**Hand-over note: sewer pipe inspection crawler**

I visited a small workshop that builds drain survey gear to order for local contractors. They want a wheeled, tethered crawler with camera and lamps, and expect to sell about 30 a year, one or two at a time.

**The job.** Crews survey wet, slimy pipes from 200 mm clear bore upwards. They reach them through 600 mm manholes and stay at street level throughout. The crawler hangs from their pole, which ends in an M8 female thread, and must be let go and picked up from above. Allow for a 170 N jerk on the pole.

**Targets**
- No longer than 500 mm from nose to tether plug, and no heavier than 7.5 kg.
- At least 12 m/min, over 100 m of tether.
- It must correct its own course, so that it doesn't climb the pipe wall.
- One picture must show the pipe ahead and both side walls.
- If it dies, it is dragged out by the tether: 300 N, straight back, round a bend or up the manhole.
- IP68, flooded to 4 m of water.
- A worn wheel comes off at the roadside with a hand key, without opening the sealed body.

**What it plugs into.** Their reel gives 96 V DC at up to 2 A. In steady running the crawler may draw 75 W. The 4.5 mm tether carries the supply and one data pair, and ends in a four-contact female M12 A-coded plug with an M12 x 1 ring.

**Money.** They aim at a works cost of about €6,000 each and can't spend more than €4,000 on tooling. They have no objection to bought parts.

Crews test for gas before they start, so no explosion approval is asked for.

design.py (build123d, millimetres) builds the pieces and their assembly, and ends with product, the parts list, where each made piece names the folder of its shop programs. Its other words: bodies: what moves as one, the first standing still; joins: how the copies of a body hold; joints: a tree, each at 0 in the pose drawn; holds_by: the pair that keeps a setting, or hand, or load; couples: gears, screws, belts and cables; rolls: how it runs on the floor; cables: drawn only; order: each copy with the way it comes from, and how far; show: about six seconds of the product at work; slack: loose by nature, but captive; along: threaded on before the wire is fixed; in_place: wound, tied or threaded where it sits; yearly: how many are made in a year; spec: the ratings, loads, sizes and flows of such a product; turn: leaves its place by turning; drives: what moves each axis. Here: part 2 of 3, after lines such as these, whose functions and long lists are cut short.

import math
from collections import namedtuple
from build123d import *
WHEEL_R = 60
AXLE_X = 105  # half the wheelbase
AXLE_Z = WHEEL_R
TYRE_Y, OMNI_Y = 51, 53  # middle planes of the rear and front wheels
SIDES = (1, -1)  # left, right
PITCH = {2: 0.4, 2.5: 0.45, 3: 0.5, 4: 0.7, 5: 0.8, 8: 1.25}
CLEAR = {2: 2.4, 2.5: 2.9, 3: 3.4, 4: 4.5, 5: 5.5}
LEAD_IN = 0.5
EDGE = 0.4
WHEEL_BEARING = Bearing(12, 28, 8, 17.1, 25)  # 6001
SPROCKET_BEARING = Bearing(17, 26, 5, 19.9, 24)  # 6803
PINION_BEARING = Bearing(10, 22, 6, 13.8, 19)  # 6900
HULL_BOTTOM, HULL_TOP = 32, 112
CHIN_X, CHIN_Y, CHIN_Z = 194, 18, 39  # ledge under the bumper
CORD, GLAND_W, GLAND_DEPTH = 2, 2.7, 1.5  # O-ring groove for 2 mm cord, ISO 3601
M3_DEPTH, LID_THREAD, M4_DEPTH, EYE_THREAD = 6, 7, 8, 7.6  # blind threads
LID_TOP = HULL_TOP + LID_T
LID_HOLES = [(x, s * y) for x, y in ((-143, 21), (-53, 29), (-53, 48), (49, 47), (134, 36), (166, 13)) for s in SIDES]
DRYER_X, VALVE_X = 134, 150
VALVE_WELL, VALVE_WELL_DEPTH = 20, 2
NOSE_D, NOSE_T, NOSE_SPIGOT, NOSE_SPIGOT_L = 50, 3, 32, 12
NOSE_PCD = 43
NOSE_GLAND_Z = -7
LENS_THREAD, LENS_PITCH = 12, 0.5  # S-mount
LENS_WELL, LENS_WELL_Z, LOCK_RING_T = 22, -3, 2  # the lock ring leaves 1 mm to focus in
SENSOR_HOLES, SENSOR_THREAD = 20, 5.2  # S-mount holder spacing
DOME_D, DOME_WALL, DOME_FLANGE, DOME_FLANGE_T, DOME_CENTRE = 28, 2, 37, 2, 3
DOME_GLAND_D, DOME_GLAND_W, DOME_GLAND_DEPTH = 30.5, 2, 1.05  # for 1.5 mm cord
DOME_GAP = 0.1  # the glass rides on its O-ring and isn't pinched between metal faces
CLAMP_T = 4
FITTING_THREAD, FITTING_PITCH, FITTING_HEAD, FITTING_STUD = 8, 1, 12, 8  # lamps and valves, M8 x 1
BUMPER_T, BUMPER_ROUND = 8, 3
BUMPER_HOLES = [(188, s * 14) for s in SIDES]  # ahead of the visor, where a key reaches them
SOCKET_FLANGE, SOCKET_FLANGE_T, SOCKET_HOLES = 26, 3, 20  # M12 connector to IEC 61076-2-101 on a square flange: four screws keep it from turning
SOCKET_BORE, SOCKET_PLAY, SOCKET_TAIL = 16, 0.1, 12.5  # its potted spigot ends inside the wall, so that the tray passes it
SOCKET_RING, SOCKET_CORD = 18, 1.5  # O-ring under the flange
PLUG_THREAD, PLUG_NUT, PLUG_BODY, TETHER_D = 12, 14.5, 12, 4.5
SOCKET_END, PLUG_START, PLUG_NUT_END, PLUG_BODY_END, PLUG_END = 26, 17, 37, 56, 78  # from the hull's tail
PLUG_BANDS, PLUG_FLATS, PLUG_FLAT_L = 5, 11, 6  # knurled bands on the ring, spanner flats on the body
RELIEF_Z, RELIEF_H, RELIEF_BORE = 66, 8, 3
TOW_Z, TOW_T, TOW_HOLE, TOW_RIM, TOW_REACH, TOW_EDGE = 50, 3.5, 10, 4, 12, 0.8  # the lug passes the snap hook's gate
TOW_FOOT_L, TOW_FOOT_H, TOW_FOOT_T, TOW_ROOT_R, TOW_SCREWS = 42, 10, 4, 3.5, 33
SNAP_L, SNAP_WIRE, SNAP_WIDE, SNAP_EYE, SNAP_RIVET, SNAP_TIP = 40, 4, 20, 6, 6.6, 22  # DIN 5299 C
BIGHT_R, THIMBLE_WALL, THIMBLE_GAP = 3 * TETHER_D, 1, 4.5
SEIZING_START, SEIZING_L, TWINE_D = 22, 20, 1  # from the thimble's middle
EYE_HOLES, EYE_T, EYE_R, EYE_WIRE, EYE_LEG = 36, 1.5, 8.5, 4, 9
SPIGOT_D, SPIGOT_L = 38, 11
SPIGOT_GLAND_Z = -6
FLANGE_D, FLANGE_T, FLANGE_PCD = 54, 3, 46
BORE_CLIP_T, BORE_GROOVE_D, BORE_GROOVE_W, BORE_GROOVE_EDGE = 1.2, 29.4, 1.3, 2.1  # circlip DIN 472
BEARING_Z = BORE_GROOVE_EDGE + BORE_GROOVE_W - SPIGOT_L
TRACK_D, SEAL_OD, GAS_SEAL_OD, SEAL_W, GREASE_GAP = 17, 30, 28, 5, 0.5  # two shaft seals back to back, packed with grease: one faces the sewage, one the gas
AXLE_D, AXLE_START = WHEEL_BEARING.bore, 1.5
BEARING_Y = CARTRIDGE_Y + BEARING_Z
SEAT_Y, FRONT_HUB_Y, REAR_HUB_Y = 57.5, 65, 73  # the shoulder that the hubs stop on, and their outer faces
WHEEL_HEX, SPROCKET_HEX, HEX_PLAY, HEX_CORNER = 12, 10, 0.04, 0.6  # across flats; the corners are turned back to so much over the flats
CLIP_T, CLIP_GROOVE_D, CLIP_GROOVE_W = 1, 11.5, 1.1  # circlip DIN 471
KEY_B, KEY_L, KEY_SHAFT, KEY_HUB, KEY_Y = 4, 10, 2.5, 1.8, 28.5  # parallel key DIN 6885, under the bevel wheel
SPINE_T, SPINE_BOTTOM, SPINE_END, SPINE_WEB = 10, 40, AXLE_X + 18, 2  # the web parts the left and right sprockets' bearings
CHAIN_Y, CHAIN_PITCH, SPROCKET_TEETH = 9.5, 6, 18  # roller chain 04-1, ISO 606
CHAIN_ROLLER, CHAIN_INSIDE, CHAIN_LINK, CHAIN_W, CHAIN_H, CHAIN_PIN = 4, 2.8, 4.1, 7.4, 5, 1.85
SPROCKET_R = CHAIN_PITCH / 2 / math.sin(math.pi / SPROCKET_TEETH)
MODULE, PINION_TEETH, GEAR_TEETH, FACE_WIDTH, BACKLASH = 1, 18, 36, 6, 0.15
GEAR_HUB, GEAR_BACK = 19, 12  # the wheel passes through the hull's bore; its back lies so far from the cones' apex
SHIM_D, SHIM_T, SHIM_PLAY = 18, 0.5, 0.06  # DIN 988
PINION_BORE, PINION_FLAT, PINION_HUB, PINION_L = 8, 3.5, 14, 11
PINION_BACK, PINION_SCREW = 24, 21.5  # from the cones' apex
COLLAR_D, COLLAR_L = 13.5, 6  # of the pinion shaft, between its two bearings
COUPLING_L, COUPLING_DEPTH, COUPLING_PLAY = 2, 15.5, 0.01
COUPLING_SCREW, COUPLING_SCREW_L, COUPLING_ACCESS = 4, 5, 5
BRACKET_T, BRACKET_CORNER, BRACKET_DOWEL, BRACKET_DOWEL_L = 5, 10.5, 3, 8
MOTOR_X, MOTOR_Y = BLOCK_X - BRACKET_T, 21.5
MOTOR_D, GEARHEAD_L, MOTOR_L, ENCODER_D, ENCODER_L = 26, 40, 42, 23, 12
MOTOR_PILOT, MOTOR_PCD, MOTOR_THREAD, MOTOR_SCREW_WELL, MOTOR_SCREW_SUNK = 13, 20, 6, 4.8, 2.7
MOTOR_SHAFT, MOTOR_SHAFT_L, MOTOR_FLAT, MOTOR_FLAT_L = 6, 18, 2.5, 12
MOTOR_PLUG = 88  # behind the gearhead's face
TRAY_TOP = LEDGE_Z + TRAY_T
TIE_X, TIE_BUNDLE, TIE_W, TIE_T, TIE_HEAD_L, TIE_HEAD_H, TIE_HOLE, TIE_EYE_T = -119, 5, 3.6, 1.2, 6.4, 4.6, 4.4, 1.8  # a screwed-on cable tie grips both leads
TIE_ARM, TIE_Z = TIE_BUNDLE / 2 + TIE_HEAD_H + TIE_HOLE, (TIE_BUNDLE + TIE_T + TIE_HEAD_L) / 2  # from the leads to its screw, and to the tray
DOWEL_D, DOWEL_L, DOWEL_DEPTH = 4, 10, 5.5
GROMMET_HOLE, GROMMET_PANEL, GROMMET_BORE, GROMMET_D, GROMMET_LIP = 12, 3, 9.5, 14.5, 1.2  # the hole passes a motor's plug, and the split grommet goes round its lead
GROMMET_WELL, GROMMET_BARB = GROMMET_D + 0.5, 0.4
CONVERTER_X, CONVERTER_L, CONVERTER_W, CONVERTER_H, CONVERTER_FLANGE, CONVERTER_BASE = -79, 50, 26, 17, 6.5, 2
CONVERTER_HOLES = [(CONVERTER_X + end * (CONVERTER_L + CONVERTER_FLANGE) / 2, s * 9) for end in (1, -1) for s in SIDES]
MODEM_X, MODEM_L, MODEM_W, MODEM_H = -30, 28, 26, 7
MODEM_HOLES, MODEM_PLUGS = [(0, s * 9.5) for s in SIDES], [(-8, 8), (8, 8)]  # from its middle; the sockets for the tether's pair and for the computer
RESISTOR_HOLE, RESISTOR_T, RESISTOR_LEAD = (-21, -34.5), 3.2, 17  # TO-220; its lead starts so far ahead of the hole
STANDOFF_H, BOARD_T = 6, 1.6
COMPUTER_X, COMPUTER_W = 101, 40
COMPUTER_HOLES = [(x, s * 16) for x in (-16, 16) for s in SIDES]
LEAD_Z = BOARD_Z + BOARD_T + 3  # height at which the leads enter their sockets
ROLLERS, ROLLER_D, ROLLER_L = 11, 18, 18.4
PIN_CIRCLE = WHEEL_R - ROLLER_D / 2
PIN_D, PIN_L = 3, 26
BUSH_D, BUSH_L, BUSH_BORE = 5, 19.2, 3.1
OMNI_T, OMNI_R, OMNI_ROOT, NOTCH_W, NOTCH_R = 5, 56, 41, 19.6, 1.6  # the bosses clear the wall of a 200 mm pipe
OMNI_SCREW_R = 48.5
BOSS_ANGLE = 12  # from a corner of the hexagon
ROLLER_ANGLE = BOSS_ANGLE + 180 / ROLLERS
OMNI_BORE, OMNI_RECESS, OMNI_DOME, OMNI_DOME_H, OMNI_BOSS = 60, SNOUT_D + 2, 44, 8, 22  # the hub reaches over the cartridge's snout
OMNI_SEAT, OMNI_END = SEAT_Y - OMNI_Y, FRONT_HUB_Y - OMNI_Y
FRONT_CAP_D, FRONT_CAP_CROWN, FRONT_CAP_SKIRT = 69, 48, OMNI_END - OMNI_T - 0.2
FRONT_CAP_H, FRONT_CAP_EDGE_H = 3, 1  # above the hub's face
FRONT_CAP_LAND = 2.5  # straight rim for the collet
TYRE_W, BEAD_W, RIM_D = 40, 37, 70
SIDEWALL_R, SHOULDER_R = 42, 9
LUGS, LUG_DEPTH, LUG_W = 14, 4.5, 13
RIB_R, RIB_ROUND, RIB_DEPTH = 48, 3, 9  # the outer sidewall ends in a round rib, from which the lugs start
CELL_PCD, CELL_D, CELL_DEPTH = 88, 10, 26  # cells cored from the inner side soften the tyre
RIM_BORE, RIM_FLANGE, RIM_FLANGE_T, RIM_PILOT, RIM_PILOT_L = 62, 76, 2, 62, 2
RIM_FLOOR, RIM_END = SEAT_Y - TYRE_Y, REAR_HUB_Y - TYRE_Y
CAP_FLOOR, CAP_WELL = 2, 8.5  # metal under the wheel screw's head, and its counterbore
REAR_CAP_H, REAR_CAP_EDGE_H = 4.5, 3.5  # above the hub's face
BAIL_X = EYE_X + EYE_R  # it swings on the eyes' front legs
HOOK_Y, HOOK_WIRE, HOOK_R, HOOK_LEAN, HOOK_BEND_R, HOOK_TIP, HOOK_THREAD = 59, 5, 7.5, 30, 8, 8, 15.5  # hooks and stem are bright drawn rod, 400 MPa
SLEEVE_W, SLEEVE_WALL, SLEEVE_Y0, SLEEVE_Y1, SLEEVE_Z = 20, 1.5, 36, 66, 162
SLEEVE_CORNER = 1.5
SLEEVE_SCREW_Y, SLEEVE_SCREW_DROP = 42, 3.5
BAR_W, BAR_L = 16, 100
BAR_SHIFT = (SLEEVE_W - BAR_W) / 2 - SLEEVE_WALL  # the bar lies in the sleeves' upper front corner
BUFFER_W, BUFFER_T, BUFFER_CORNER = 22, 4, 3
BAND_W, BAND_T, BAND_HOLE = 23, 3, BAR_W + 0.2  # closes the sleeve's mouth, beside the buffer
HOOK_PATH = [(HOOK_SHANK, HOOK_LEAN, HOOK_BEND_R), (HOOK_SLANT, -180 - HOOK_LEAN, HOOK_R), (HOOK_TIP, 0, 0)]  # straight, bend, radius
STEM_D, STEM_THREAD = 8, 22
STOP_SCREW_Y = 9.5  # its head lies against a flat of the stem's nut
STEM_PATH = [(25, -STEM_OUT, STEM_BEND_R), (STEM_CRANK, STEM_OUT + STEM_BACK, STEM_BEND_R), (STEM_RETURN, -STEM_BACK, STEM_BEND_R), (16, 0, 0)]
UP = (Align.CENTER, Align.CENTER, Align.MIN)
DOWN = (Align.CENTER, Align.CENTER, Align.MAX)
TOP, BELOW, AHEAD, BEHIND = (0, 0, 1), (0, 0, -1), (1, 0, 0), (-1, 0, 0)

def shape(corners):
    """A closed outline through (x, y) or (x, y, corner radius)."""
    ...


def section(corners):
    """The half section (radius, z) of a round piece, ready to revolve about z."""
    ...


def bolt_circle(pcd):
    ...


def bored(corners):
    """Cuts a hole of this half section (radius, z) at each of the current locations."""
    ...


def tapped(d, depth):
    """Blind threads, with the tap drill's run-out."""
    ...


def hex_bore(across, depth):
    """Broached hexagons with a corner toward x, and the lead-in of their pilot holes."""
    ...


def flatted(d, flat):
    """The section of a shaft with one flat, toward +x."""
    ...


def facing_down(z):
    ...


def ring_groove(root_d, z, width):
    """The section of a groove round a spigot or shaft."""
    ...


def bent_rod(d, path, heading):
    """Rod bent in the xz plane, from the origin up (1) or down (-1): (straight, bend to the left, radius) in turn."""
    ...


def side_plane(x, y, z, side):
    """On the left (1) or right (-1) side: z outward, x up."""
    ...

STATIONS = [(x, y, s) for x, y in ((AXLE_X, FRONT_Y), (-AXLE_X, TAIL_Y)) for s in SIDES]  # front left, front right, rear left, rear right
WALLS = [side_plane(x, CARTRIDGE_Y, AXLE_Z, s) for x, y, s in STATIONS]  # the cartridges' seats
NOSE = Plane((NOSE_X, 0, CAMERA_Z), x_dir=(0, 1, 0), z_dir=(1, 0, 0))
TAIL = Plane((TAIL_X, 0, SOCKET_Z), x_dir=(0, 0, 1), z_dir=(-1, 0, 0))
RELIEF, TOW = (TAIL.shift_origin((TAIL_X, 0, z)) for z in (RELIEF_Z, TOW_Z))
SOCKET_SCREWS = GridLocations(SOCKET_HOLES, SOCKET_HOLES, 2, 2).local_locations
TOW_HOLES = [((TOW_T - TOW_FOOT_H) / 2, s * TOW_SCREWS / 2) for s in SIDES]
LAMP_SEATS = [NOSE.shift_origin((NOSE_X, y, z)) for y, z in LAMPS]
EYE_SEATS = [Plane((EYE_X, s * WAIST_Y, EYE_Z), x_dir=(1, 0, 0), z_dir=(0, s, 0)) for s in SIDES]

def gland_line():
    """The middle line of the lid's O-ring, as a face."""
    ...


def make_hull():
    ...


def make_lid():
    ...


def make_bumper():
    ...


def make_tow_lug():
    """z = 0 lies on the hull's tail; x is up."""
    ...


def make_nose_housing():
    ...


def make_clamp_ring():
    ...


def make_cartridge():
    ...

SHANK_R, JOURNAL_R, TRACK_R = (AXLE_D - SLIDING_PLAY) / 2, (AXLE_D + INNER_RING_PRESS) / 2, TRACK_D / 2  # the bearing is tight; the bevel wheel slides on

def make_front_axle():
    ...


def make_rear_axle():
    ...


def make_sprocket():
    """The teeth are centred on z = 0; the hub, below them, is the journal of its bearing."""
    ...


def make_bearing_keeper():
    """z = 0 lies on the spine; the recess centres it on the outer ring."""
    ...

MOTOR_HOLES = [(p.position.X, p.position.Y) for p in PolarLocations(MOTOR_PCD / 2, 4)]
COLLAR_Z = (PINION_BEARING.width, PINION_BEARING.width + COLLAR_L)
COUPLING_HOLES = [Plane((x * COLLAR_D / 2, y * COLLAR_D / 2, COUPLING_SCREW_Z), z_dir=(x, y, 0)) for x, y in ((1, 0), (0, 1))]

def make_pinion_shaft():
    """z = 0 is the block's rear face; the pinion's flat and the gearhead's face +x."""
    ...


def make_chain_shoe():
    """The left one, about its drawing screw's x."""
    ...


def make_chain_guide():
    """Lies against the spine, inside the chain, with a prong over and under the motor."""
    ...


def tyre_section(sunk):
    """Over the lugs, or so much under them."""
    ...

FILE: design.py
def make_tyre():
    with BuildPart() as lugs:
        for way, start in ((1, 0), (-1, 180 / LUGS)):  # two rows, half a pitch apart
            with BuildSketch():
                with PolarLocations((SIDEWALL_R + WHEEL_R + 1) / 2, LUGS, start):
                    Rectangle(WHEEL_R + 1 - SIDEWALL_R, LUG_W)
            extrude(amount=way * TYRE_W)
        revolve(tyre_section(0), Axis.Z, mode=Mode.INTERSECT)
    with BuildPart() as tyre:
        revolve(tyre_section(LUG_DEPTH), Axis.Z)
        add(lugs.part)
        revolve(section([(SIDEWALL_R, TYRE_W / 2), (RIB_R, TYRE_W / 2, RIB_ROUND), (RIB_R + 1, TYRE_W / 2 - RIB_DEPTH), (SIDEWALL_R, TYRE_W / 2 - RIB_DEPTH)]), Axis.Z)
        with Locations((0, 0, -TYRE_W / 2)):
            with PolarLocations(CELL_PCD / 2, LUGS):
                Cone(CELL_D / 2, CELL_D / 2 - 0.6, CELL_DEPTH, align=UP, mode=Mode.SUBTRACT)
    return tyre.part


RIM_START = -BEAD_W / 2 - RIM_FLANGE_T
RIM_PILOT_R = RIM_PILOT / 2 - 0.05
RIM_OUTSIDE = [(RIM_PILOT_R - EDGE, RIM_END), (RIM_PILOT_R, RIM_END - EDGE), (RIM_PILOT_R, RIM_END - RIM_PILOT_L), (RIM_D / 2 - LEAD_IN, RIM_END - RIM_PILOT_L),
               (RIM_D / 2, RIM_END - RIM_PILOT_L - LEAD_IN), (RIM_D / 2, -BEAD_W / 2), (RIM_FLANGE / 2, -BEAD_W / 2), (RIM_FLANGE / 2, RIM_START)]
RIM_INSIDE = [(RIM_BORE / 2 + LEAD_IN, RIM_START), (RIM_BORE / 2, RIM_START + LEAD_IN), (RIM_BORE / 2, RIM_FLOOR)]


def make_rim():
    """The tyre is vulcanised onto it."""
    with BuildPart() as rim:
        revolve(section([*RIM_OUTSIDE, *RIM_INSIDE, (0, RIM_FLOOR), (0, RIM_END)]), Axis.Z)
        with Locations(facing_down(RIM_FLOOR)):
            hex_bore(WHEEL_HEX, RIM_END - RIM_FLOOR)
    return rim.part


REAR_CAP_SKIRT = RIM_PILOT_L - 0.2
REAR_CAP_OUTSIDE = [(CAP_WELL / 2, REAR_CAP_H), (RIM_D / 2, REAR_CAP_EDGE_H, 2.5), (RIM_D / 2, -REAR_CAP_SKIRT)]
REAR_CAP_INSIDE = [(RIM_PILOT / 2 + EDGE, -REAR_CAP_SKIRT), (RIM_PILOT / 2, EDGE - REAR_CAP_SKIRT), (RIM_PILOT / 2, 0)]
FRONT_CAP_OUTSIDE = [(CAP_WELL / 2, FRONT_CAP_H), (FRONT_CAP_CROWN / 2, FRONT_CAP_EDGE_H, 8), (FRONT_CAP_D / 2, FRONT_CAP_LAND - FRONT_CAP_SKIRT, 1), (FRONT_CAP_D / 2, -FRONT_CAP_SKIRT)]
FRONT_CAP_PILOT_R, FRONT_CAP_STEP = OMNI_BOSS / 2 + 0.05, OMNI_DOME_H - OMNI_END + 0.3
FRONT_CAP_INSIDE = [(OMNI_DOME / 2 + 0.5, -FRONT_CAP_SKIRT), (OMNI_DOME / 2 + 0.5, FRONT_CAP_STEP), (FRONT_CAP_PILOT_R + EDGE, FRONT_CAP_STEP),
                    (FRONT_CAP_PILOT_R, FRONT_CAP_STEP + EDGE), (FRONT_CAP_PILOT_R, 0)]


def wheel_cap(outside, inside):
    """z = 0 is the face that clamps the hub."""
    with BuildPart() as cap:
        revolve(section([(0, outside[0][1]), *outside, *inside, (0, 0)]), Axis.Z)
        with Locations((0, 0, outside[0][1])):
            CounterBoreHole(CLEAR[4] / 2, CAP_WELL / 2, outside[0][1] - CAP_FLOOR)
    return cap.part


def make_rear_cap():
    return wheel_cap(REAR_CAP_OUTSIDE, REAR_CAP_INSIDE)


def make_front_cap():
    return wheel_cap(FRONT_CAP_OUTSIDE, FRONT_CAP_INSIDE)


def omni_star():
    """The outline of both omni plates: a notch for each roller, a boss between each two."""
    with BuildSketch() as star:
        Circle(OMNI_R)
        with PolarLocations(OMNI_ROOT + ROLLER_D, ROLLERS, ROLLER_ANGLE):
            RectangleRounded(2 * ROLLER_D, NOTCH_W, NOTCH_R, mode=Mode.SUBTRACT)
        fillet([v for v in star.vertices() if math.hypot(v.X, v.Y) > OMNI_R - 0.1], 2)
    return star.sketch


def pin_groove():
    """The room of one roller's pin, along y, with a ball mill's round ends."""
    with BuildPart() as groove:
        with BuildSketch():
            SlotCenterToCenter(PIN_L, PIN_D, rotation=90)
            split(bisect_by=Plane.YZ)
        revolve(axis=Axis.Y)
    return groove.part


def make_omni_hub():
    with BuildPart() as hub:
        extrude(omni_star(), OMNI_T, dir=(0, 0, 1))
        Cylinder(OMNI_DOME / 2, OMNI_DOME_H, align=UP)
        Cylinder(OMNI_BOSS / 2, OMNI_END, align=UP)
        chamfer(hub.edges().group_by(Axis.Z)[-1], EDGE)
        Cylinder(OMNI_RECESS / 2, OMNI_SEAT, align=UP, mode=Mode.SUBTRACT)
        with Locations(facing_down(OMNI_SEAT)):
            hex_bore(WHEEL_HEX, OMNI_END - OMNI_SEAT)
        with PolarLocations(PIN_CIRCLE, ROLLERS, ROLLER_ANGLE):
            add(pin_groove(), mode=Mode.SUBTRACT)
        with PolarLocations(OMNI_SCREW_R, ROLLERS, BOSS_ANGLE):
            Hole(CLEAR[3] / 2)
    return hub.part


def make_omni_ring():
    with BuildPart() as ring:
        extrude(omni_star(), OMNI_T, dir=(0, 0, -1))
        Hole(OMNI_BORE / 2)
        with PolarLocations(PIN_CIRCLE, ROLLERS, ROLLER_ANGLE):
            add(pin_groove(), mode=Mode.SUBTRACT)
        with PolarLocations(OMNI_SCREW_R, ROLLERS, BOSS_ANGLE):
            Hole(3 / 2)
    return ring.part


def make_roller():
    end_r = math.sqrt(WHEEL_R**2 - (ROLLER_L / 2) ** 2) - PIN_CIRCLE  # its flank follows the wheel's circle
    with BuildPart() as roller:
        with BuildSketch(Plane.XZ) as half:
            with BuildLine():
                ThreePointArc((end_r, -ROLLER_L / 2), (ROLLER_D / 2, 0), (end_r, ROLLER_L / 2))
                Polyline((end_r, ROLLER_L / 2), (BUSH_D / 2, ROLLER_L / 2), (BUSH_D / 2, -ROLLER_L / 2), (end_r, -ROLLER_L / 2))
            make_face()
            fillet(half.vertices().group_by(Axis.X)[-1], 0.8)
        revolve(axis=Axis.Z)
    return roller.part


def make_roller_bush():
    with BuildPart() as bush:
        Cylinder(BUSH_D / 2, BUSH_L)
        Hole(BUSH_BORE / 2)
    return bush.part


# ---------------------------------------------------------------- bail

def make_crossbar():
    with BuildPart() as bar:
        Box(BAR_W, BAR_L, BAR_W)
        Hole(STEM_D / 2)
        with Locations((0, STOP_SCREW_Y, BAR_W / 2)):
            tapped(3, LID_THREAD)
        with Locations(Plane.YZ):
            with Locations(*[(s * SLEEVE_SCREW_Y, -BAR_SHIFT - SLEEVE_SCREW_DROP) for s in SIDES]):
                Hole(4 / 2)
    return bar.part


def bail_sleeve(side):
    """One end of the spreader, where it lies along the crossbar."""
    with BuildPart() as sleeve:
        with BuildSketch(Plane.XZ.offset(-side * SLEEVE_Y0)):
            RectangleRounded(SLEEVE_W, SLEEVE_W, SLEEVE_CORNER)
            Rectangle(SLEEVE_W - 2 * SLEEVE_WALL, SLEEVE_W - 2 * SLEEVE_WALL, mode=Mode.SUBTRACT)
        extrude(amount=-side * (SLEEVE_Y1 - SLEEVE_Y0))
        with Locations((0, side * HOOK_Y, 0)):
            Cylinder(CLEAR[HOOK_WIRE] / 2, SLEEVE_W, align=DOWN, mode=Mode.SUBTRACT)
        with Locations(Plane.YZ.shift_origin((0, side * SLEEVE_SCREW_Y, -SLEEVE_SCREW_DROP))):
            Cylinder(CLEAR[4] / 2, SLEEVE_W, align=UP, mode=Mode.SUBTRACT)
    return sleeve.part


def make_left_sleeve():
    return bail_sleeve(1)


def make_right_sleeve():
    return bail_sleeve(-1)


def square_washer(outside, hole, thick):
    with BuildPart() as washer:
        with BuildSketch():
            RectangleRounded(outside, outside, BUFFER_CORNER)
            Rectangle(hole, hole, mode=Mode.SUBTRACT)
        extrude(amount=thick)
    return washer.part


def make_buffer():
    return square_washer(BUFFER_W, BAR_W, BUFFER_T)


def make_sleeve_band():
    return square_washer(BAND_W, BAND_HOLE, BAND_T)


def make_hook():
    return bent_rod(HOOK_WIRE, HOOK_PATH, -1)


def make_stem():
    return bent_rod(STEM_D, STEM_PATH, 1)


# ---------------------------------------------------------------- bought: fasteners, bearings, seals

def hex_socket(across, top, depth):
    with BuildSketch(Plane.XY.offset(top)) as socket:
        RegularPolygon(across / 2, 6, major_radius=False)
    extrude(socket.sketch, -depth, mode=Mode.SUBTRACT)


def make_cap_screw(d, length):  # ISO 4762
    head, key = {2: (3.8, 1.5), 2.5: (4.5, 2), 3: (5.5, 2.5), 4: (7, 3)}[d]
    with BuildPart() as screw:
        Cylinder(head / 2, d, align=UP)
        Cylinder(d / 2, length, align=DOWN)
        chamfer(screw.edges().group_by(Axis.Z)[0] + screw.edges().group_by(Axis.Z)[-1], d / 10)
        hex_socket(key, d, 0.55 * d)
    return screw.part


def make_button_screw(d, length):  # ISO 7380
    head, high, key = {3: (5.7, 1.65, 2), 4: (7.6, 2.2, 2.5)}[d]
    with BuildPart() as screw:
        with BuildSketch(Plane.XZ):
            with BuildLine():
                Polyline((0.22 * head, high), (0, high), (0, -length), (0.39 * d, -length), (d / 2, 0.12 * d - length), (d / 2, 0), (head / 2, 0), (head / 2, 0.15 * high))
                RadiusArc((head / 2, 0.15 * high), (0.22 * head, high), -0.6 * head)
            make_face()
        revolve(axis=Axis.Z)
        hex_socket(key, high, 0.6 * high)
    return screw.part


def make_countersunk_screw():  # ISO 10642 M4 x 12
    with BuildPart() as screw:
        revolve(section([(0, 0), (9 / 2, 0), (4 / 2, -2.5), (4 / 2, EDGE - 12), (4 / 2 - EDGE, -12), (0, -12)]), Axis.Z)
        hex_socket(2.5, 0, 1.8)
    return screw.part


def make_set_screw(d, length):  # ISO 4026
    with BuildPart() as screw:
        Cylinder(d / 2, length, align=DOWN)
        chamfer(screw.edges().group_by(Axis.Z)[0], 0.12 * d)
        hex_socket(d / 2, 0, 0.4 * d)
    return screw.part


def make_nut(d, across, high):
    with BuildPart() as nut:
        with BuildSketch():
            RegularPolygon(across / 2, 6, major_radius=False)
            Circle(d / 2, mode=Mode.SUBTRACT)
        extrude(amount=high)
    return nut.part


def make_lock_nut():  # ISO 7040 M5
    with BuildPart() as nut:
        add(make_nut(5, 8, 4.7))
        Cylinder(7.5 / 2, 6.2, align=UP)
        chamfer(nut.edges().group_by(Axis.Z)[-1], LEAD_IN)
        Hole(5 / 2)
    return nut.part


def make_bonded_seal():  # M3
    with BuildPart() as seal:
        Cylinder(7.5 / 2, 1, align=UP)
        Hole(3.2 / 2)
    return seal.part


def make_pin(d, length):  # ISO 2338
    with BuildPart() as pin:
        Cylinder(d / 2, length, align=UP)
        chamfer(pin.edges().filter_by(GeomType.CIRCLE), d / 10)
    return pin.part


def make_standoff():  # M3 x 6 + 6
    across, undercut = 5.5, 1.5 * PITCH[3]
    with BuildPart() as standoff:
        Cylinder(0.59 * across, STANDOFF_H, align=UP)
        chamfer(standoff.edges().filter_by(GeomType.CIRCLE), 0.08 * across)
        with BuildSketch():
            RegularPolygon(across / 2, 6, major_radius=False, rotation=30)
        extrude(amount=STANDOFF_H, mode=Mode.INTERSECT)
        with Locations((0, 0, STANDOFF_H)):
            Hole(3 / 2, 4.5)
        Cylinder(3 / 2 - 0.65 * PITCH[3], undercut, align=DOWN)
        with Locations((0, 0, -undercut)):
            Cylinder(3 / 2, 6 - undercut, align=DOWN)
        chamfer(standoff.edges().group_by(Axis.Z)[0], 0.6 * PITCH[3])
    return standoff.part


def make_key():  # DIN 6885 A
    with BuildPart() as key:
        with BuildSketch():
            SlotOverall(KEY_L, KEY_B)
        extrude(amount=KEY_B)
    return key.part


def make_bevel_shim():  # DIN 988
    with BuildPart() as shim:
        Cylinder(SHIM_D / 2, SHIM_T, align=UP)
        Hole((AXLE_D + SHIM_PLAY) / 2)
    return shim.part


def make_circlip():  # DIN 471, sprung into its groove
    inner, band, lug, gap = CLIP_GROOVE_D / 2, 1.8, 3.3, 3.3
    with BuildPart() as clip:
        with BuildSketch():
            with Locations((0, 0.2 * band)):
                Circle(inner + 0.8 * band)
            with Locations((0, -inner - lug / 2)):
                Rectangle(gap + 6.8, 2 * lug)
            Circle(inner + lug, mode=Mode.INTERSECT)
            Circle(inner, mode=Mode.SUBTRACT)
            Rectangle(gap, 4 * inner, align=(Align.CENTER, Align.MAX), mode=Mode.SUBTRACT)
            with Locations((-3.3, -6.5), (3.3, -6.5)):
                Circle(0.85, mode=Mode.SUBTRACT)  # for the pliers
        extrude(amount=CLIP_T)
    return clip.part


def make_bore_circlip():  # DIN 472, sprung into its groove
    outer, band, lug, gap = BORE_GROOVE_D / 2, 2.9, 4.8, 5.4
    with BuildPart() as clip:
        with BuildSketch():
            Circle(outer)
            with Locations((0, -0.2 * band)):
                Circle(outer - 0.8 * band, mode=Mode.SUBTRACT)
            with Locations((0, -outer)):
                Rectangle(gap + 8, 2 * (lug + 0.5))
            Circle(outer, mode=Mode.INTERSECT)
            Circle(outer - lug, mode=Mode.SUBTRACT)
            Rectangle(gap, 2 * outer, align=(Align.CENTER, Align.MAX), mode=Mode.SUBTRACT)
            with Locations((-4.7, -11.2), (4.7, -11.2)):
                Circle(1, mode=Mode.SUBTRACT)  # for the pliers
        extrude(amount=BORE_CLIP_T)
    return clip.part


def make_bearing_inner(size):
    with BuildPart() as ring:
        Cylinder(size.inner_ring / 2, size.width, align=UP)
        Hole(size.bore / 2)
        chamfer(ring.edges().filter_by(GeomType.CIRCLE).group_by(SortBy.RADIUS)[0], 0.3)
    return ring.part


def make_bearing_outer(size):
    with BuildPart() as ring:
        Cylinder(size.outside / 2, size.width, align=UP)
        chamfer(ring.edges().filter_by(GeomType.CIRCLE), 0.3)
        Hole(size.inner_ring / 2 + 0.1)
        with Locations((0, 0, 0), (0, 0, size.width)):
            Cylinder(size.shoulder / 2, 0.6, mode=Mode.SUBTRACT)  # its seals lie below the faces
    return ring.part


def make_shaft_seal(outside):
    """The back, with the dust lip, lies on z = 0; the sprung lip faces +z."""
    r, h, w = TRACK_R, (outside - TRACK_D) / 2, SEAL_W
    case = [(0.93, 0), (1, 0.1), (1, 0.9), (0.93, 1), (0.76, 1), (0.72, 0.95), (0.72, 0.28)]
    lips = [(0.3, 0.28), (0.25, 0.42), (0.36, 0.56), (0.36, 0.88), (0.23, 0.95), (0, 0.72), (0.205, 0.28), (0.205, 0.2), (0, 0.1), (0, 0.04), (0.22, 0)]
    with BuildPart() as seal:
        revolve(section([(r + a * h, b * w) for a, b in case] + [(r + a * w, b * w) for a, b in lips]), Axis.Z)
    return seal.part


def make_o_ring(bore, cord):
    with BuildPart() as ring:
        Torus((bore + cord) / 2, cord / 2)
    return ring.part


def make_lid_o_ring():
    path = gland_line().face().outer_wire()
    with BuildPart() as ring:
        with BuildSketch(Plane(path @ 0, z_dir=path % 0)):
            Circle(CORD / 2)
        sweep(path=path)
    return ring.part


# ---------------------------------------------------------------- bought: drive

def make_gearhead():
    """The front face lies on z = 0, the shaft points to +z."""
    with BuildPart() as box:
        Cylinder(MOTOR_D / 2, GEARHEAD_L, align=DOWN)
        chamfer(box.edges().filter_by(GeomType.CIRCLE), EDGE)
        Cylinder(MOTOR_PILOT / 2 - 0.01, 2, align=UP)
        with Locations(*MOTOR_HOLES):
            Hole(2.5 / 2, MOTOR_THREAD)
        Hole(MOTOR_SHAFT / 2 + 0.05, 7)
    return box.part


def make_motor():
    with BuildPart() as motor:
        with Locations((0, 0, -GEARHEAD_L)):
            Cylinder(MOTOR_D / 2 - 0.1, MOTOR_L, align=DOWN)
        with Locations((0, 0, -GEARHEAD_L - MOTOR_L)):
            Cylinder(ENCODER_D / 2, ENCODER_L, align=DOWN)
        chamfer(motor.edges().group_by(Axis.Z)[0], 2)
        with Locations((ENCODER_D / 2 - 1, 0, -MOTOR_PLUG)):
            Box(6, 13, 5)  # keyed six-way socket
        with Locations((ENCODER_D / 2 + 1, 0, -MOTOR_PLUG)):
            Box(4, 11, 3.8, mode=Mode.SUBTRACT)
    return motor.part


def make_motor_shaft():
    with BuildPart() as shaft:
        with Locations((0, 0, -7)):
            Cylinder((MOTOR_SHAFT - COUPLING_PLAY) / 2, MOTOR_SHAFT_L + 7, align=UP)
        chamfer(shaft.edges().group_by(Axis.Z)[-1], EDGE)
        with Locations((MOTOR_FLAT + 1, 0, MOTOR_SHAFT_L)):
            Box(2, MOTOR_SHAFT, MOTOR_FLAT_L, align=DOWN, mode=Mode.SUBTRACT)
    return shaft.part


def bevel_point(teeth, mate, height, inner=False):
    """Radius and z of a point on the back cone (or the front cone), so high over the pitch cone. The apex is the origin."""
    cone, length = math.atan2(teeth, mate), MODULE * math.hypot(teeth, mate) / 2
    k = 1 - FACE_WIDTH / length if inner else 1
    return k * (length * math.sin(cone) + height * math.cos(cone)), k * (height * math.sin(cone) - length * math.cos(cone))


def bevel_tooth(teeth, mate):
    """One straight bevel tooth toward +x: the involute of the back cone, tapered to the apex."""
    pitch = MODULE * teeth / 2 / math.cos(math.atan2(teeth, mate))
    base, involute = pitch * math.cos(math.radians(20)), lambda a: math.tan(a) - a

    def flank(height, inner, side):
        angle = (math.pi * MODULE - BACKLASH) / 4 / pitch + involute(math.radians(20)) - involute(math.acos(min(base / (pitch + height), 1)))
        r, z = bevel_point(teeth, mate, (pitch + height) * math.cos(angle) - pitch, inner)
        return Vector(r, side * (pitch + height) * math.sin(angle) * r / bevel_point(teeth, mate, (pitch + height) * math.cos(angle) - pitch)[0], z)

    heights = [h * MODULE for h in (-1.5, -0.5, 0, 0.5, 1)]
    ends = [Face(Wire.make_polygon([flank(h, inner, 1) for h in heights] + [flank(h, inner, -1) for h in heights[::-1]])) for inner in (False, True)]
    with BuildPart() as tooth:
        loft(ends, ruled=True)
    return tooth.part


def make_bevel_pinion():
    heel, toe = (bevel_point(PINION_TEETH, GEAR_TEETH, -1.25 * MODULE, inner) for inner in (False, True))
    with BuildPart() as pinion:
        revolve(section([(0, toe[1]), toe, heel, (PINION_HUB / 2, heel[1] - 1), (PINION_HUB / 2, -PINION_BACK), (0, -PINION_BACK)]), Axis.Z)
        with PolarLocations(0, PINION_TEETH):
            add(bevel_tooth(PINION_TEETH, GEAR_TEETH))
        extrude(flatted(PINION_BORE, PINION_FLAT), PINION_BACK, dir=BELOW, mode=Mode.SUBTRACT)  # the flat carries the torque
        with Locations(Plane.YZ.shift_origin((0, 0, -PINION_SCREW))):
            Cylinder(3 / 2, PINION_HUB, align=UP, mode=Mode.SUBTRACT)
    return pinion.part

def make_bevel_wheel():
    heel, toe = (bevel_point(GEAR_TEETH, PINION_TEETH, -1.25 * MODULE, inner) for inner in (False, True))
    front, end, hub = -SHIM_T, MOTOR_Y - BEARING_Y + SHIM_T, GEAR_HUB / 2  # the hub lies between its shims, on the circlip and the bearing's inner ring
    with BuildPart() as wheel:
        revolve(section([(0, front), (hub, front), (hub, toe[1] - 1), (toe[0] - 0.2, toe[1] - 1), toe, heel, (heel[0] - 0.8, -GEAR_BACK), (hub, -GEAR_BACK), (hub, end + 1), (hub - 1, end), (0, end)]), Axis.Z)
        with PolarLocations(0, GEAR_TEETH, 180 / GEAR_TEETH):
            add(bevel_tooth(GEAR_TEETH, PINION_TEETH))
        Hole(AXLE_D / 2)
        Box(AXLE_D / 2 + KEY_HUB, KEY_B, -end, align=(Align.MIN, Align.CENTER, Align.MAX), mode=Mode.SUBTRACT)
    return wheel.part


def chain_links():
    """Each link's place, round sprockets at the origin and one wheelbase along x."""
    run = [Vector(k * CHAIN_PITCH, SPROCKET_R) for k in range(2 * AXLE_X // CHAIN_PITCH)]
    wrap = [Vector(2 * AXLE_X, 0) + Vector(0, SPROCKET_R).rotate(Axis.Z, -360 * k / SPROCKET_TEETH) for k in range(SPROCKET_TEETH // 2)]
    pins = run + wrap + [Vector(2 * AXLE_X, 0) - p for p in run + wrap]
    return [Location((p + q) / 2, (0, 0, math.degrees(math.atan2(q.Y - p.Y, q.X - p.X)))) for p, q in zip(pins, pins[1:] + pins[:1])]


def chain_link(inside, outside, pin_d, pin_l, bore):
    with BuildPart() as link:
        with BuildSketch(Plane.XY.offset(inside / 2), Plane.XY.offset(-outside / 2)):
            SlotCenterToCenter(CHAIN_PITCH, CHAIN_H)
        extrude(amount=(outside - inside) / 2)
        with GridLocations(CHAIN_PITCH, 0, 2, 1):
            Cylinder(pin_d / 2, pin_l)
            if bore:
                Hole(bore / 2)
    return link.part.solid()


def make_chain():
    inner = chain_link(CHAIN_INSIDE, CHAIN_LINK, CHAIN_ROLLER, CHAIN_INSIDE, CHAIN_PIN + 0.08)
    outer = chain_link(CHAIN_LINK + 0.1, CHAIN_LINK + 1.4, CHAIN_PIN, CHAIN_W, 0)
    return Part(Compound([(outer if k % 2 else inner).moved(place) for k, place in enumerate(chain_links())]).wrapped)


# ---------------------------------------------------------------- bought: electrics and fittings

def make_converter():
    with BuildPart() as converter:
        Box(CONVERTER_L + 2 * CONVERTER_FLANGE, CONVERTER_W, CONVERTER_BASE, align=UP)
        Box(CONVERTER_L, CONVERTER_W, CONVERTER_H, align=UP)
        with Locations(*[(x - CONVERTER_X, y) for x, y in CONVERTER_HOLES]):
            Hole(CLEAR[3] / 2)
        with Locations(*[(end * CONVERTER_L / 2, 0, LEAD_Z - TRAY_TOP) for end in (1, -1)]):
            Box(6, 8, 4, mode=Mode.SUBTRACT)  # keyed sockets, in and out
    return converter.part


def make_modem():
    with BuildPart() as modem:
        with BuildSketch():
            RectangleRounded(MODEM_L, MODEM_W, 2)
        extrude(amount=MODEM_H)
        with Locations(*MODEM_HOLES):
            Hole(CLEAR[3] / 2)
        with Locations(*[(x, y, MODEM_H) for x, y in MODEM_PLUGS]):
            Box(4, 8, 4, align=DOWN, mode=Mode.SUBTRACT)  # keyed sockets
    return modem.part


def make_cable_tie():
    """Closed round a bundle along x; its eye lies on z = 0, toward -y."""
    r = TIE_BUNDLE / 2
    with BuildPart() as tie:
        with BuildSketch(Plane.YZ.shift_origin((0, 0, TIE_Z))):
            for size, mode in ((r + TIE_T, Mode.ADD), (r, Mode.SUBTRACT)):
                Circle(size, mode=mode)
                Rectangle(size, size, align=Align.MAX, mode=mode)
        extrude(amount=TIE_W / 2, both=True)
        with Locations((0, -r - TIE_HEAD_H / 2)):
            Box(2 * TIE_HOLE, TIE_HEAD_H, TIE_HEAD_L, align=UP)
        with BuildSketch(Plane.XY.shift_origin((0, -TIE_ARM, 0))):
            Circle(TIE_HOLE)
            Rectangle(2 * TIE_HOLE, TIE_HOLE, align=(Align.CENTER, Align.MIN))
            Circle(TIE_HOLE / 2, mode=Mode.SUBTRACT)
        extrude(amount=TIE_EYE_T)
    return tie.part


def make_brake_resistor():
    """About its screw."""
    with BuildPart() as resistor:
        with Locations((5, 0)):
            Box(16.4, 10.4, RESISTOR_T, align=UP)
        with Locations((RESISTOR_LEAD, 0, RESISTOR_T / 2)):
            Box(5, 7, 2.4, align=(Align.MAX, Align.CENTER, Align.CENTER))  # sleeved terminals
        Hole(3.2 / 2)
    return resistor.part


def make_grommet():
    """The panel lies on z = 0."""
    bore, body, top = GROMMET_BORE / 2, GROMMET_HOLE / 2, GROMMET_PANEL + GROMMET_LIP
    with BuildPart() as grommet:
        revolve(section([(bore, -3), (body - GROMMET_BARB, -3), (body + GROMMET_BARB, 0), (body, 0), (body, GROMMET_PANEL),
                         (GROMMET_D / 2, GROMMET_PANEL), (GROMMET_D / 2, top, 0.5), (bore, top, 1)]), Axis.Z)
        Box(GROMMET_D, 3, 3 * top, align=(Align.MAX, Align.CENTER, Align.CENTER), mode=Mode.SUBTRACT)  # the split
    return grommet.part


def make_computer():
    with BuildPart() as computer:
        Box(COMPUTER_W, COMPUTER_W, BOARD_T, align=UP)
        with Locations(*COMPUTER_HOLES):
            Hole(3.2 / 2)
        with Locations((0, 0, BOARD_T)):
            Box(18, 18, 6, align=UP)  # processor under its heat sink
            for x, y, way in ((-17, 0, -1), (17, 0, 1), (-17, 9, -1)):  # keyed sockets: link, camera, Ethernet
                with Locations((x, y)):
                    Box(6, 7, 6, align=UP)
                with Locations((x + 2 * way, y, 1)):
                    Box(4, 5, 4, align=UP, mode=Mode.SUBTRACT)
    return computer.part


def make_sensor_board():
    with BuildPart() as sensor:
        Cylinder(28 / 2, BOARD_T, align=DOWN)
        with GridLocations(SENSOR_HOLES, 0, 2, 1):
            Hole(2.2 / 2)
        Box(7, 7, 1.2, align=UP)  # image sensor
        with Locations((0, 0, -BOARD_T)):
            Box(9, 6, 4, align=DOWN)
        with Locations((0, 0, -BOARD_T - 2)):
            Box(7, 4, 2, align=DOWN, mode=Mode.SUBTRACT)
    return sensor.part


def make_lens_barrel():
    with BuildPart() as barrel:
        Cylinder(LENS_THREAD / 2, 9, align=DOWN)
        Cylinder(17 / 2, 8, align=UP)
        with Locations((0, 0, 8)):
            bored([(7.5, 0), (7.5, -0.5), (8, -0.5), (8, -1.5), (2.5, -1.5), (2.5, -17)])  # a lip keeps the front glass
    return barrel.part


def make_lock_ring():
    with BuildPart() as ring:
        with BuildSketch():
            Circle(21 / 2)
            Circle(LENS_THREAD / 2, mode=Mode.SUBTRACT)
            with PolarLocations(21 / 2, 2):
                Rectangle(3, 1.5, mode=Mode.SUBTRACT)  # for a lens spanner
        extrude(amount=LOCK_RING_T)
    return ring.part


def make_lens_glass():
    with BuildPart() as glass:
        with BuildSketch(Plane.XZ):
            with BuildLine():
                Polyline((0, 11), (0, 6.5), (8, 6.5), (8, 7.5), (7.5, 7.5), (7.5, 8))
                TangentArc((0, 11), (7.5, 8), tangent=(1, 0))
            make_face()
        revolve(axis=Axis.Z)
    return glass.part


def make_dome():
    with BuildPart() as dome:
        Cylinder(DOME_FLANGE / 2, DOME_FLANGE_T, align=UP)
        for r, mode in ((DOME_D / 2, Mode.ADD), (DOME_D / 2 - DOME_WALL, Mode.SUBTRACT)):
            with BuildSketch(Plane.XZ):
                with BuildLine():
                    Polyline((0, DOME_CENTRE + r), (0, 0), (r, 0), (r, DOME_CENTRE))
                    CenterArc((0, DOME_CENTRE), r, 0, 90)
                make_face()
            revolve(axis=Axis.Z, mode=mode)
    return dome.part


def sealed_head(thread, head, high, stud, cord):
    """A threaded fitting whose head has a groove for an O-ring underneath; z = 0 is the wall's face."""
    groove = thread / 2 + 1.4 * cord
    return section([(0, -stud), (thread / 2 - EDGE, -stud), (thread / 2, EDGE - stud), (thread / 2, 0.75 * cord), (groove, 0.75 * cord), (groove, 0), (head / 2, 0),
                    (head / 2, high - LEAD_IN), (head / 2 - LEAD_IN, high), (0, high)])


def make_lamp_body():
    with BuildPart() as lamp:
        revolve(sealed_head(FITTING_THREAD, FITTING_HEAD, 3, FITTING_STUD, 1), Axis.Z)
        with Locations((0, 0, 3)):
            Hole(8 / 2, 1.5)
            with PolarLocations(FITTING_HEAD / 2, 2):
                Box(2, 1.5, 1.5, align=DOWN, mode=Mode.SUBTRACT)  # for a face spanner
        with Locations((0, 0, -FITTING_STUD)):
            Hole(2.4 / 2, 2)  # its lead
    return lamp.part


def make_lamp_lens():
    with BuildPart() as lens:
        with Locations((0, 0, 1.5)):
            Cylinder(8 / 2, 2.5, align=UP)
        fillet(lens.edges().group_by(Axis.Z)[-1], 0.9)
    return lens.part


def make_fill_valve():
    with BuildPart() as valve:
        revolve(sealed_head(FITTING_THREAD, 13.5, 2, FITTING_STUD, 1), Axis.Z)
        with BuildSketch():
            RegularPolygon(FITTING_HEAD / 2, 6, major_radius=False)
        extrude(amount=FITTING_STUD, both=True, mode=Mode.INTERSECT)
        Cylinder(8 / 2, 5, align=UP)  # its cap
        fillet(valve.edges().group_by(Axis.Z)[-1], 1)
        with Locations((0, 0, -FITTING_STUD)):
            Hole(2.5 / 2, FITTING_STUD)
    return valve.part


def make_relief_valve():
    """A sprung poppet, which water from outside presses shut; its inside is undrawn."""
    with BuildPart() as valve:
        revolve(sealed_head(FITTING_THREAD, 13.5, RELIEF_H, FITTING_STUD, 1), Axis.Z)
        with BuildSketch():
            RegularPolygon(FITTING_HEAD / 2, 6, major_radius=False, rotation=30)
        extrude(amount=FITTING_STUD + RELIEF_H, both=True, mode=Mode.INTERSECT)
        with Locations(facing_down(-FITTING_STUD)):
            Hole(RELIEF_BORE / 2, FITTING_STUD)
        with Locations((0, 0, RELIEF_H)):
            with PolarLocations(RELIEF_BORE, 4):
                Hole(1, 2)  # vents
    return valve.part


def make_desiccant():
    with BuildPart() as box:
        with BuildSketch():
            RectangleRounded(16, 36, 3)
        extrude(amount=-10)
        Hole(3 / 2, 7)
        with Locations((0, 0, -10)):
            with GridLocations(5, 5, 2, 6):
                Hole(1, 1)  # breathing holes
    return box.part


def make_socket():
    with BuildPart() as socket:
        with BuildSketch():
            RectangleRounded(SOCKET_FLANGE, SOCKET_FLANGE, (SOCKET_FLANGE - SOCKET_HOLES) / 2)
            with Locations(*SOCKET_SCREWS):
                Circle(CLEAR[3] / 2, mode=Mode.SUBTRACT)
        extrude(amount=SOCKET_FLANGE_T)
        with BuildSketch():  # the O-ring's groove
            Circle(SOCKET_RING / 2 + 1.4 * SOCKET_CORD)
            Circle(SOCKET_RING / 2, mode=Mode.SUBTRACT)
        extrude(amount=0.75 * SOCKET_CORD, mode=Mode.SUBTRACT)
        Cylinder(PLUG_NUT / 2, PLUG_START - 3, align=UP)
        Cylinder(PLUG_THREAD / 2, SOCKET_END, align=UP)
        Cylinder((SOCKET_BORE - SOCKET_PLAY) / 2, SOCKET_TAIL, align=DOWN)  # potted spigot, with its leads
        chamfer(socket.edges().group_by(Axis.Z)[0], LEAD_IN)
        with Locations((0, 0, SOCKET_END)):
            Hole(8.6 / 2, SOCKET_END - PLUG_START)
    return socket.part


def make_plug_nut():
    with BuildPart() as nut:
        with BuildSketch(Plane.XY.offset(PLUG_START)):
            Circle(PLUG_NUT / 2)
            with PolarLocations(PLUG_NUT / 2, 16):
                Circle(0.5, mode=Mode.SUBTRACT)
        extrude(amount=PLUG_NUT_END - PLUG_START)
        for k in range(1, PLUG_BANDS):
            revolve(ring_groove(PLUG_NUT - 1.2, PLUG_START + k * (PLUG_NUT_END - PLUG_START) / PLUG_BANDS - 0.5, 1), Axis.Z, mode=Mode.SUBTRACT)
        Cylinder(8.4 / 2, PLUG_NUT_END, align=UP, mode=Mode.SUBTRACT)
        Cylinder(PLUG_THREAD / 2, SOCKET_END, align=UP, mode=Mode.SUBTRACT)
    return nut.part


def make_plug_body():
    with BuildPart() as body:
        revolve(section([(0, PLUG_START + 1), (8.4 / 2, PLUG_START + 1), (8.4 / 2, PLUG_NUT_END), (PLUG_BODY / 2, PLUG_NUT_END), (PLUG_BODY / 2, PLUG_BODY_END - 3),
                         (PLUG_BODY / 2 - 1.5, PLUG_BODY_END), (0, PLUG_BODY_END)]), Axis.Z)
        with Locations(*[(0, s * (PLUG_FLATS + 1) / 2, PLUG_BODY_END - 4) for s in SIDES]):
            Box(PLUG_BODY, 1, PLUG_FLAT_L, align=DOWN, mode=Mode.SUBTRACT)
    return body.part


def make_plug_sleeve():
    with BuildPart() as sleeve:
        revolve(section([(TETHER_D / 2, PLUG_BODY_END), (5, PLUG_BODY_END), (3.3, PLUG_BODY_END + 9), (3, PLUG_END), (TETHER_D / 2, PLUG_END)]), Axis.Z)
    return sleeve.part


SNAP_SMALL, SNAP_BIG = (SNAP_EYE + SNAP_WIRE) / 2, (SNAP_WIDE - SNAP_WIRE) / 2  # radii of the two ends, to the wire's middle
SNAP_NARROW_END, SNAP_WIDE_END = (0, SNAP_EYE / 2), (SNAP_SMALL - SNAP_BIG, SNAP_L - 1.5 * SNAP_WIRE - SNAP_BIG)  # their centres
SNAP_CATCH = SNAP_TIP + 0.45 * SNAP_WIRE
THIMBLE_HALF = TETHER_D / 2 + THIMBLE_WALL


def make_snap_hook():
    """The lug bears in its narrow end, at the origin; the pull is toward +z."""
    high = SNAP_WIDE_END[1]
    turn = 180 + 2 * math.degrees(math.atan2(SNAP_BIG - SNAP_SMALL, high - SNAP_EYE / 2))
    with BuildPart() as hook:
        with BuildLine(Plane.XZ):  # from the gate's tip over the wide end, down the back and round to the rivet
            Line((SNAP_SMALL, SNAP_TIP), (SNAP_SMALL, high))
            top = CenterArc(SNAP_WIDE_END, SNAP_BIG, 0, turn)
            end = CenterArc(SNAP_NARROW_END, SNAP_SMALL, turn, 360 - turn)
            Line(top @ 1, end @ 0)
            Line(end @ 1, (SNAP_SMALL, SNAP_RIVET + SNAP_WIRE / 2))
        with BuildSketch(Plane((SNAP_SMALL, 0, SNAP_RIVET + SNAP_WIRE / 2))):
            Circle(SNAP_WIRE / 2)
        sweep()
        with Locations(*[(SNAP_SMALL, s * 0.68 * SNAP_WIRE, z) for s in SIDES for z in (SNAP_RIVET + 0.25 * SNAP_WIRE, SNAP_TIP - 0.1 * SNAP_WIRE)]):
            Box(2 * SNAP_WIRE, SNAP_WIRE, 2 * SNAP_WIRE, mode=Mode.SUBTRACT)  # both ends are flattened, to go into the gate's forks
        with Locations((SNAP_SMALL - 0.83 * SNAP_WIRE, 0, SNAP_CATCH)):
            Box(2 * SNAP_WIRE, SNAP_WIRE, 0.44 * SNAP_WIRE, mode=Mode.SUBTRACT)  # the notch that holds the gate's pin under load
        with Locations(Location((SNAP_SMALL, 0, SNAP_RIVET), (90, 0, 0))):
            Cylinder(0.175 * SNAP_WIRE + 0.05, SNAP_WIRE, mode=Mode.SUBTRACT)
    return hook.part


def make_snap_gate():
    with BuildPart() as gate:
        with Locations((SNAP_SMALL, 0, SNAP_RIVET - SNAP_WIRE / 2)):
            Cylinder(SNAP_WIRE / 2, SNAP_TIP - SNAP_RIVET + 1.34 * SNAP_WIRE, align=UP)
        with Locations((SNAP_SMALL, 0, SNAP_RIVET), (SNAP_SMALL, 0, SNAP_TIP + 0.63 * SNAP_WIRE)):
            Box(2 * SNAP_WIRE, 0.4 * SNAP_WIRE, 1.56 * SNAP_WIRE, mode=Mode.SUBTRACT)  # forks
        for z, r in ((SNAP_RIVET, 0.175), (SNAP_CATCH, 0.15)):  # the rivet, and the pin that hooks into the notch
            with Locations(Location((SNAP_SMALL, 0, z), (90, 0, 0))):
                Cylinder(r * SNAP_WIRE, 0.9 * SNAP_WIRE)
    return gate.part


def make_thimble():
    with BuildPart() as thimble:
        Torus(BIGHT_R, THIMBLE_HALF)
        Torus(BIGHT_R, TETHER_D / 2, mode=Mode.SUBTRACT)
        Cylinder(BIGHT_R - LEAD_IN, BIGHT_R, mode=Mode.INTERSECT)
        with Locations((-BIGHT_R, 0)):
            Box(BIGHT_R, THIMBLE_GAP, BIGHT_R, mode=Mode.SUBTRACT)  # open toward the seizing
    return thimble.part


def make_seizing():
    """Round both legs of the bight, which lie side by side along y."""
    with BuildPart() as seizing:
        with BuildSketch():
            SlotCenterToCenter(TETHER_D, TETHER_D + 2 * TWINE_D, rotation=90)
            SlotCenterToCenter(TETHER_D, TETHER_D, rotation=90, mode=Mode.SUBTRACT)
        extrude(amount=SEIZING_L)
    return seizing.part


def make_pad_eye():
    with BuildPart() as eye:
        with BuildSketch():
            add(shape([(-33, 0, 5), (0, -11, 8), (33, 0, 5), (0, 11, 8)]))
        extrude(amount=EYE_T)
        with BuildLine(Plane.XZ) as loop:
            Line((EYE_R, EYE_T / 2), (EYE_R, EYE_LEG))
            CenterArc((0, EYE_LEG), EYE_R, 0, 180)
            Line((-EYE_R, EYE_LEG), (-EYE_R, EYE_T / 2))
        with BuildSketch(Plane.XY.offset(EYE_T / 2)):
            with Locations((EYE_R, 0)):
                Circle(EYE_WIRE / 2)
        sweep(path=loop.wire())
        with GridLocations(EYE_HOLES, 0, 2, 1):
            Hole(CLEAR[4] / 2)
    return eye.part


# ---------------------------------------------------------------- places

def on(plane, z=0):
    return plane.offset(z).location


def round_about(pcd):
    return bolt_circle(pcd).local_locations


AXLES = [side_plane(x, 0, AXLE_Z, s) for x, y, s in STATIONS]  # z of these is the distance from the middle plane
FRONT, REAR = AXLES[:2], AXLES[2:]
MOTORS = [Plane((MOTOR_X, s * MOTOR_Y, AXLE_Z), x_dir=(0, 0, 1), z_dir=(1, 0, 0)) for s in SIDES]
SHAFTS = [Plane((MOTOR_X, s * MOTOR_Y, AXLE_Z), x_dir=(0, s, 0), z_dir=(1, 0, 0)) for s in SIDES]
APEX = AXLE_X - MOTOR_X
BRACKET = Plane((MOTOR_X, 0, AXLE_Z), x_dir=(0, 1, 0), z_dir=(1, 0, 0))
SPINE_FACES = [Plane((0, s * SPINE_T / 2, AXLE_Z), x_dir=(1, 0, 0), z_dir=(0, s, 0)) for s in SIDES]
PINION_BEARINGS = [on(p, BRACKET_T + z) for p in SHAFTS for z in (0, COLLAR_Z[1])]
ROLLER_PLACES = [on(p, OMNI_Y) * spot * Rot(90, 0, 0) for p in FRONT for spot in PolarLocations(PIN_CIRCLE, ROLLERS, ROLLER_ANGLE).local_locations]
HUBS_Y = (FRONT_HUB_Y, FRONT_HUB_Y, REAR_HUB_Y, REAR_HUB_Y)
KEYWAY = Plane((AXLE_D / 2 - KEY_SHAFT, 0, 0), x_dir=(0, 0, 1), z_dir=(1, 0, 0)).location
FORWARD, FLIP = Rot(0, 90, 0), Rot(180, 0, 0)
COUPLING_SCREWS = [on(p, BRACKET_T) * on(hole, tip + COUPLING_SCREW_L - COLLAR_D / 2) for p in SHAFTS for hole, tip in zip(COUPLING_HOLES, (MOTOR_FLAT, (MOTOR_SHAFT - COUPLING_PLAY) / 2))]
SNAP = on(TOW, TOW_REACH + (TOW_HOLE - SNAP_EYE) / 2 + math.sqrt((SNAP_EYE / 2) ** 2 - (TOW_T / 2 - TOW_EDGE) ** 2))
BIGHT = SNAP * Pos(SNAP_SMALL - SNAP_BIG, 0, SNAP_L - 2 * SNAP_WIRE - THIMBLE_HALF + BIGHT_R)
VALVE_Z = LID_TOP - VALVE_WELL_DEPTH
BAR = Pos(BAIL_X + BAR_SHIFT, 0, SLEEVE_Z + BAR_SHIFT)
SLEEVE_BOTTOM = SLEEVE_Z - SLEEVE_W / 2

if __name__ == "__main__":
    cartridge, front_axle, rear_axle, shoe, guide = make_cartridge(), make_front_axle(), make_rear_axle(), make_chain_shoe(), make_chain_guide()
    wheel_inner, sprocket_inner, pinion_inner = (make_bearing_inner(size) for size in (WHEEL_BEARING, SPROCKET_BEARING, PINION_BEARING))
    wheel_outer, sprocket_outer, pinion_outer = (make_bearing_outer(size) for size in (WHEEL_BEARING, SPROCKET_BEARING, PINION_BEARING))
    shaft_seal, gas_seal, circlip, bore_circlip, key = make_shaft_seal(SEAL_OD), make_shaft_seal(GAS_SEAL_OD), make_circlip(), make_bore_circlip(), make_key()
    gearhead, motor, motor_shaft, pinion, bevel_wheel = make_gearhead(), make_motor(), make_motor_shaft(), make_bevel_pinion(), make_bevel_wheel()
    pinion_shaft, sprocket, keeper, chain, shim = make_pinion_shaft(), make_sprocket(), make_bearing_keeper(), make_chain(), make_bevel_shim()
    tyre, rim, rear_cap, front_cap = make_tyre(), make_rim(), make_rear_cap(), make_front_cap()
    omni_hub, omni_ring, roller, bush, pin = make_omni_hub(), make_omni_ring(), make_roller(), make_roller_bush(), make_pin(PIN_D, PIN_L)
    lamp_body, lamp_lens, pad_eye, hook, buffer, band = make_lamp_body(), make_lamp_lens(), make_pad_eye(), make_hook(), make_buffer(), make_sleeve_band()
    spigot_ring, small_ring = make_o_ring(SPIGOT_D - 2 * GLAND_DEPTH, CORD), make_o_ring(FITTING_THREAD, 1)
    m3x5, m3x8, m3x10, m3x12, m4x8, m4x12, m4x14 = (make_button_screw(*size) for size in ((3, 5), (3, 8), (3, 10), (3, 12), (4, 8), (4, 12), (4, 14)))
    cap2x6, cap25x6, cap3x6, cap3x8, cap3x25, cap4x10, cap4x12, cap4x25, cap4x35 = (
        make_cap_screw(*size) for size in ((2, 6), (2.5, 6), (3, 6), (3, 8), (3, 25), (4, 10), (4, 12), (4, 25), (4, 35)))
    set3x3, set4x25, sunk4x12, standoff, grommet = make_set_screw(3, 3), make_set_screw(4, 25), make_countersunk_screw(), make_standoff(), make_grommet()
    dowel, bracket_dowel, coupling_screw = make_pin(DOWEL_D, DOWEL_L), make_pin(BRACKET_DOWEL, BRACKET_DOWEL_L), make_set_screw(COUPLING_SCREW, COUPLING_SCREW_L)
    nut5, nut8, lock_nut = make_nut(5, 8, 4.7), make_nut(8, 13, 4), make_lock_nut()
    chains = [Plane((-AXLE_X, s * CHAIN_Y, AXLE_Z), x_dir=(1, 0, 0), z_dir=(0, -1, 0)).location for s in SIDES]

    assembly = Compound(children=[
        make_hull(),  # Hull-1
        Pos(0, 0, HULL_TOP) * make_lid(),  # Lid-1
        Pos(0, 0, HULL_TOP - GLAND_DEPTH + CORD / 2) * make_lid_o_ring(),  # Lid O-ring-1
        *[Pos(x, y, LID_TOP) * m3x10 for x, y in LID_HOLES],  # Lid screw
        Pos(VALVE_X, 0, VALVE_Z) * make_fill_valve(),  # Fill valve-1
        Pos(VALVE_X, 0, VALVE_Z + 0.25) * small_ring,  # Valve O-ring-1
        Pos(VALVE_X, 0, HULL_TOP - 4) * Rot(0, 0, 30) * nut8,  # Valve nut-1
        Pos(DRYER_X, 0, HULL_TOP) * make_desiccant(),  # Desiccant-1
        Pos(DRYER_X, 0, LID_TOP) * make_bonded_seal(),  # Bonded seal-1
        Pos(DRYER_X, 0, LID_TOP + 1) * m3x10,  # Desiccant screw-1
        Pos(0, 0, CHIN_Z) * make_bumper(),  # Bumper-1
        *[Pos(x, y, CHIN_Z + BUMPER_T) * m4x14 for x, y in BUMPER_HOLES],  # Bumper screw
        on(NOSE) * make_nose_housing(),  # Nose housing-1
        on(NOSE, NOSE_GLAND_Z + GLAND_W / 2) * make_o_ring(NOSE_SPIGOT - 2 * GLAND_DEPTH, CORD),  # Nose O-ring-1
        on(NOSE, NOSE_T - DOME_GLAND_DEPTH + 0.75) * make_o_ring(DOME_GLAND_D - 1.5, 1.5),  # Dome O-ring-1
        on(NOSE) * make_lens_barrel(),  # Lens barrel-1
        on(NOSE) * make_lens_glass(),  # Lens glass-1
        on(NOSE, LENS_WELL_Z) * make_lock_ring(),  # Lens lock ring-1
        on(NOSE, -NOSE_SPIGOT_L) * make_sensor_board(),  # Camera board-1
        *[on(NOSE, -NOSE_SPIGOT_L - BOARD_T) * Pos(s * SENSOR_HOLES / 2, 0) * FLIP * cap2x6 for s in SIDES],  # Camera screw
        on(NOSE, NOSE_T + DOME_GAP) * make_dome(),  # Dome-1
        on(NOSE, NOSE_T) * make_clamp_ring(),  # Clamp ring-1
        *[on(NOSE, NOSE_T + CLAMP_T) * spot * m3x12 for spot in round_about(NOSE_PCD)],  # Nose screw
        *[on(p) * lamp_body for p in LAMP_SEATS],  # Lamp body
        *[on(p) * lamp_lens for p in LAMP_SEATS],  # LED lens
        *[on(p, 0.25) * small_ring for p in LAMP_SEATS],  # Lamp O-ring
        on(TAIL) * make_socket(),  # Tether socket-1
        on(TAIL, SOCKET_CORD / 4) * make_o_ring(SOCKET_RING, SOCKET_CORD),  # Socket O-ring-1
        *[on(TAIL, SOCKET_FLANGE_T) * spot * cap3x8 for spot in SOCKET_SCREWS],  # Socket screw
        on(TAIL) * make_plug_nut(),  # Plug ring-1
        on(TAIL) * make_plug_body(),  # Plug body-1
        on(TAIL) * make_plug_sleeve(),  # Plug sleeve-1
        on(RELIEF) * make_relief_valve(),  # Relief valve-1
        on(RELIEF, 0.25) * small_ring,  # Valve O-ring-2
        on(TOW) * make_tow_lug(),  # Tow lug-1
        *[on(TOW, TOW_FOOT_T) * Pos(x, y) * cap4x10 for x, y in TOW_HOLES],  # Lug screw
        SNAP * make_snap_hook(),  # Snap hook-1
        SNAP * make_snap_gate(),  # Snap hook gate-1
        BIGHT * FORWARD * make_thimble(),  # Tether thimble-1
        BIGHT * Pos(0, 0, SEIZING_START) * make_seizing(),  # Tether seizing-1
        *[on(p) * pad_eye for p in EYE_SEATS],  # Pad eye
        *[on(p, EYE_T) * Pos(s * EYE_HOLES / 2, 0) * m4x8 for p in EYE_SEATS for s in SIDES],  # Eye screw
        *[on(p) * cartridge for p in WALLS],  # Cartridge
        *[on(p, SPIGOT_GLAND_Z + GLAND_W / 2) * spigot_ring for p in WALLS],  # Cartridge O-ring
        *[on(p, FLANGE_T) * spot * cap3x8 for p in WALLS for spot in round_about(FLANGE_PCD)],  # Cartridge screw
        *[on(p, BEARING_Z) * wheel_outer for p in WALLS],  # Bearing outer ring
        *[on(p, BEARING_Z) * wheel_inner for p in WALLS],  # Bearing inner ring
        *[on(p, BEARING_Z - BORE_CLIP_T) * bore_circlip for p in WALLS],  # Bore circlip
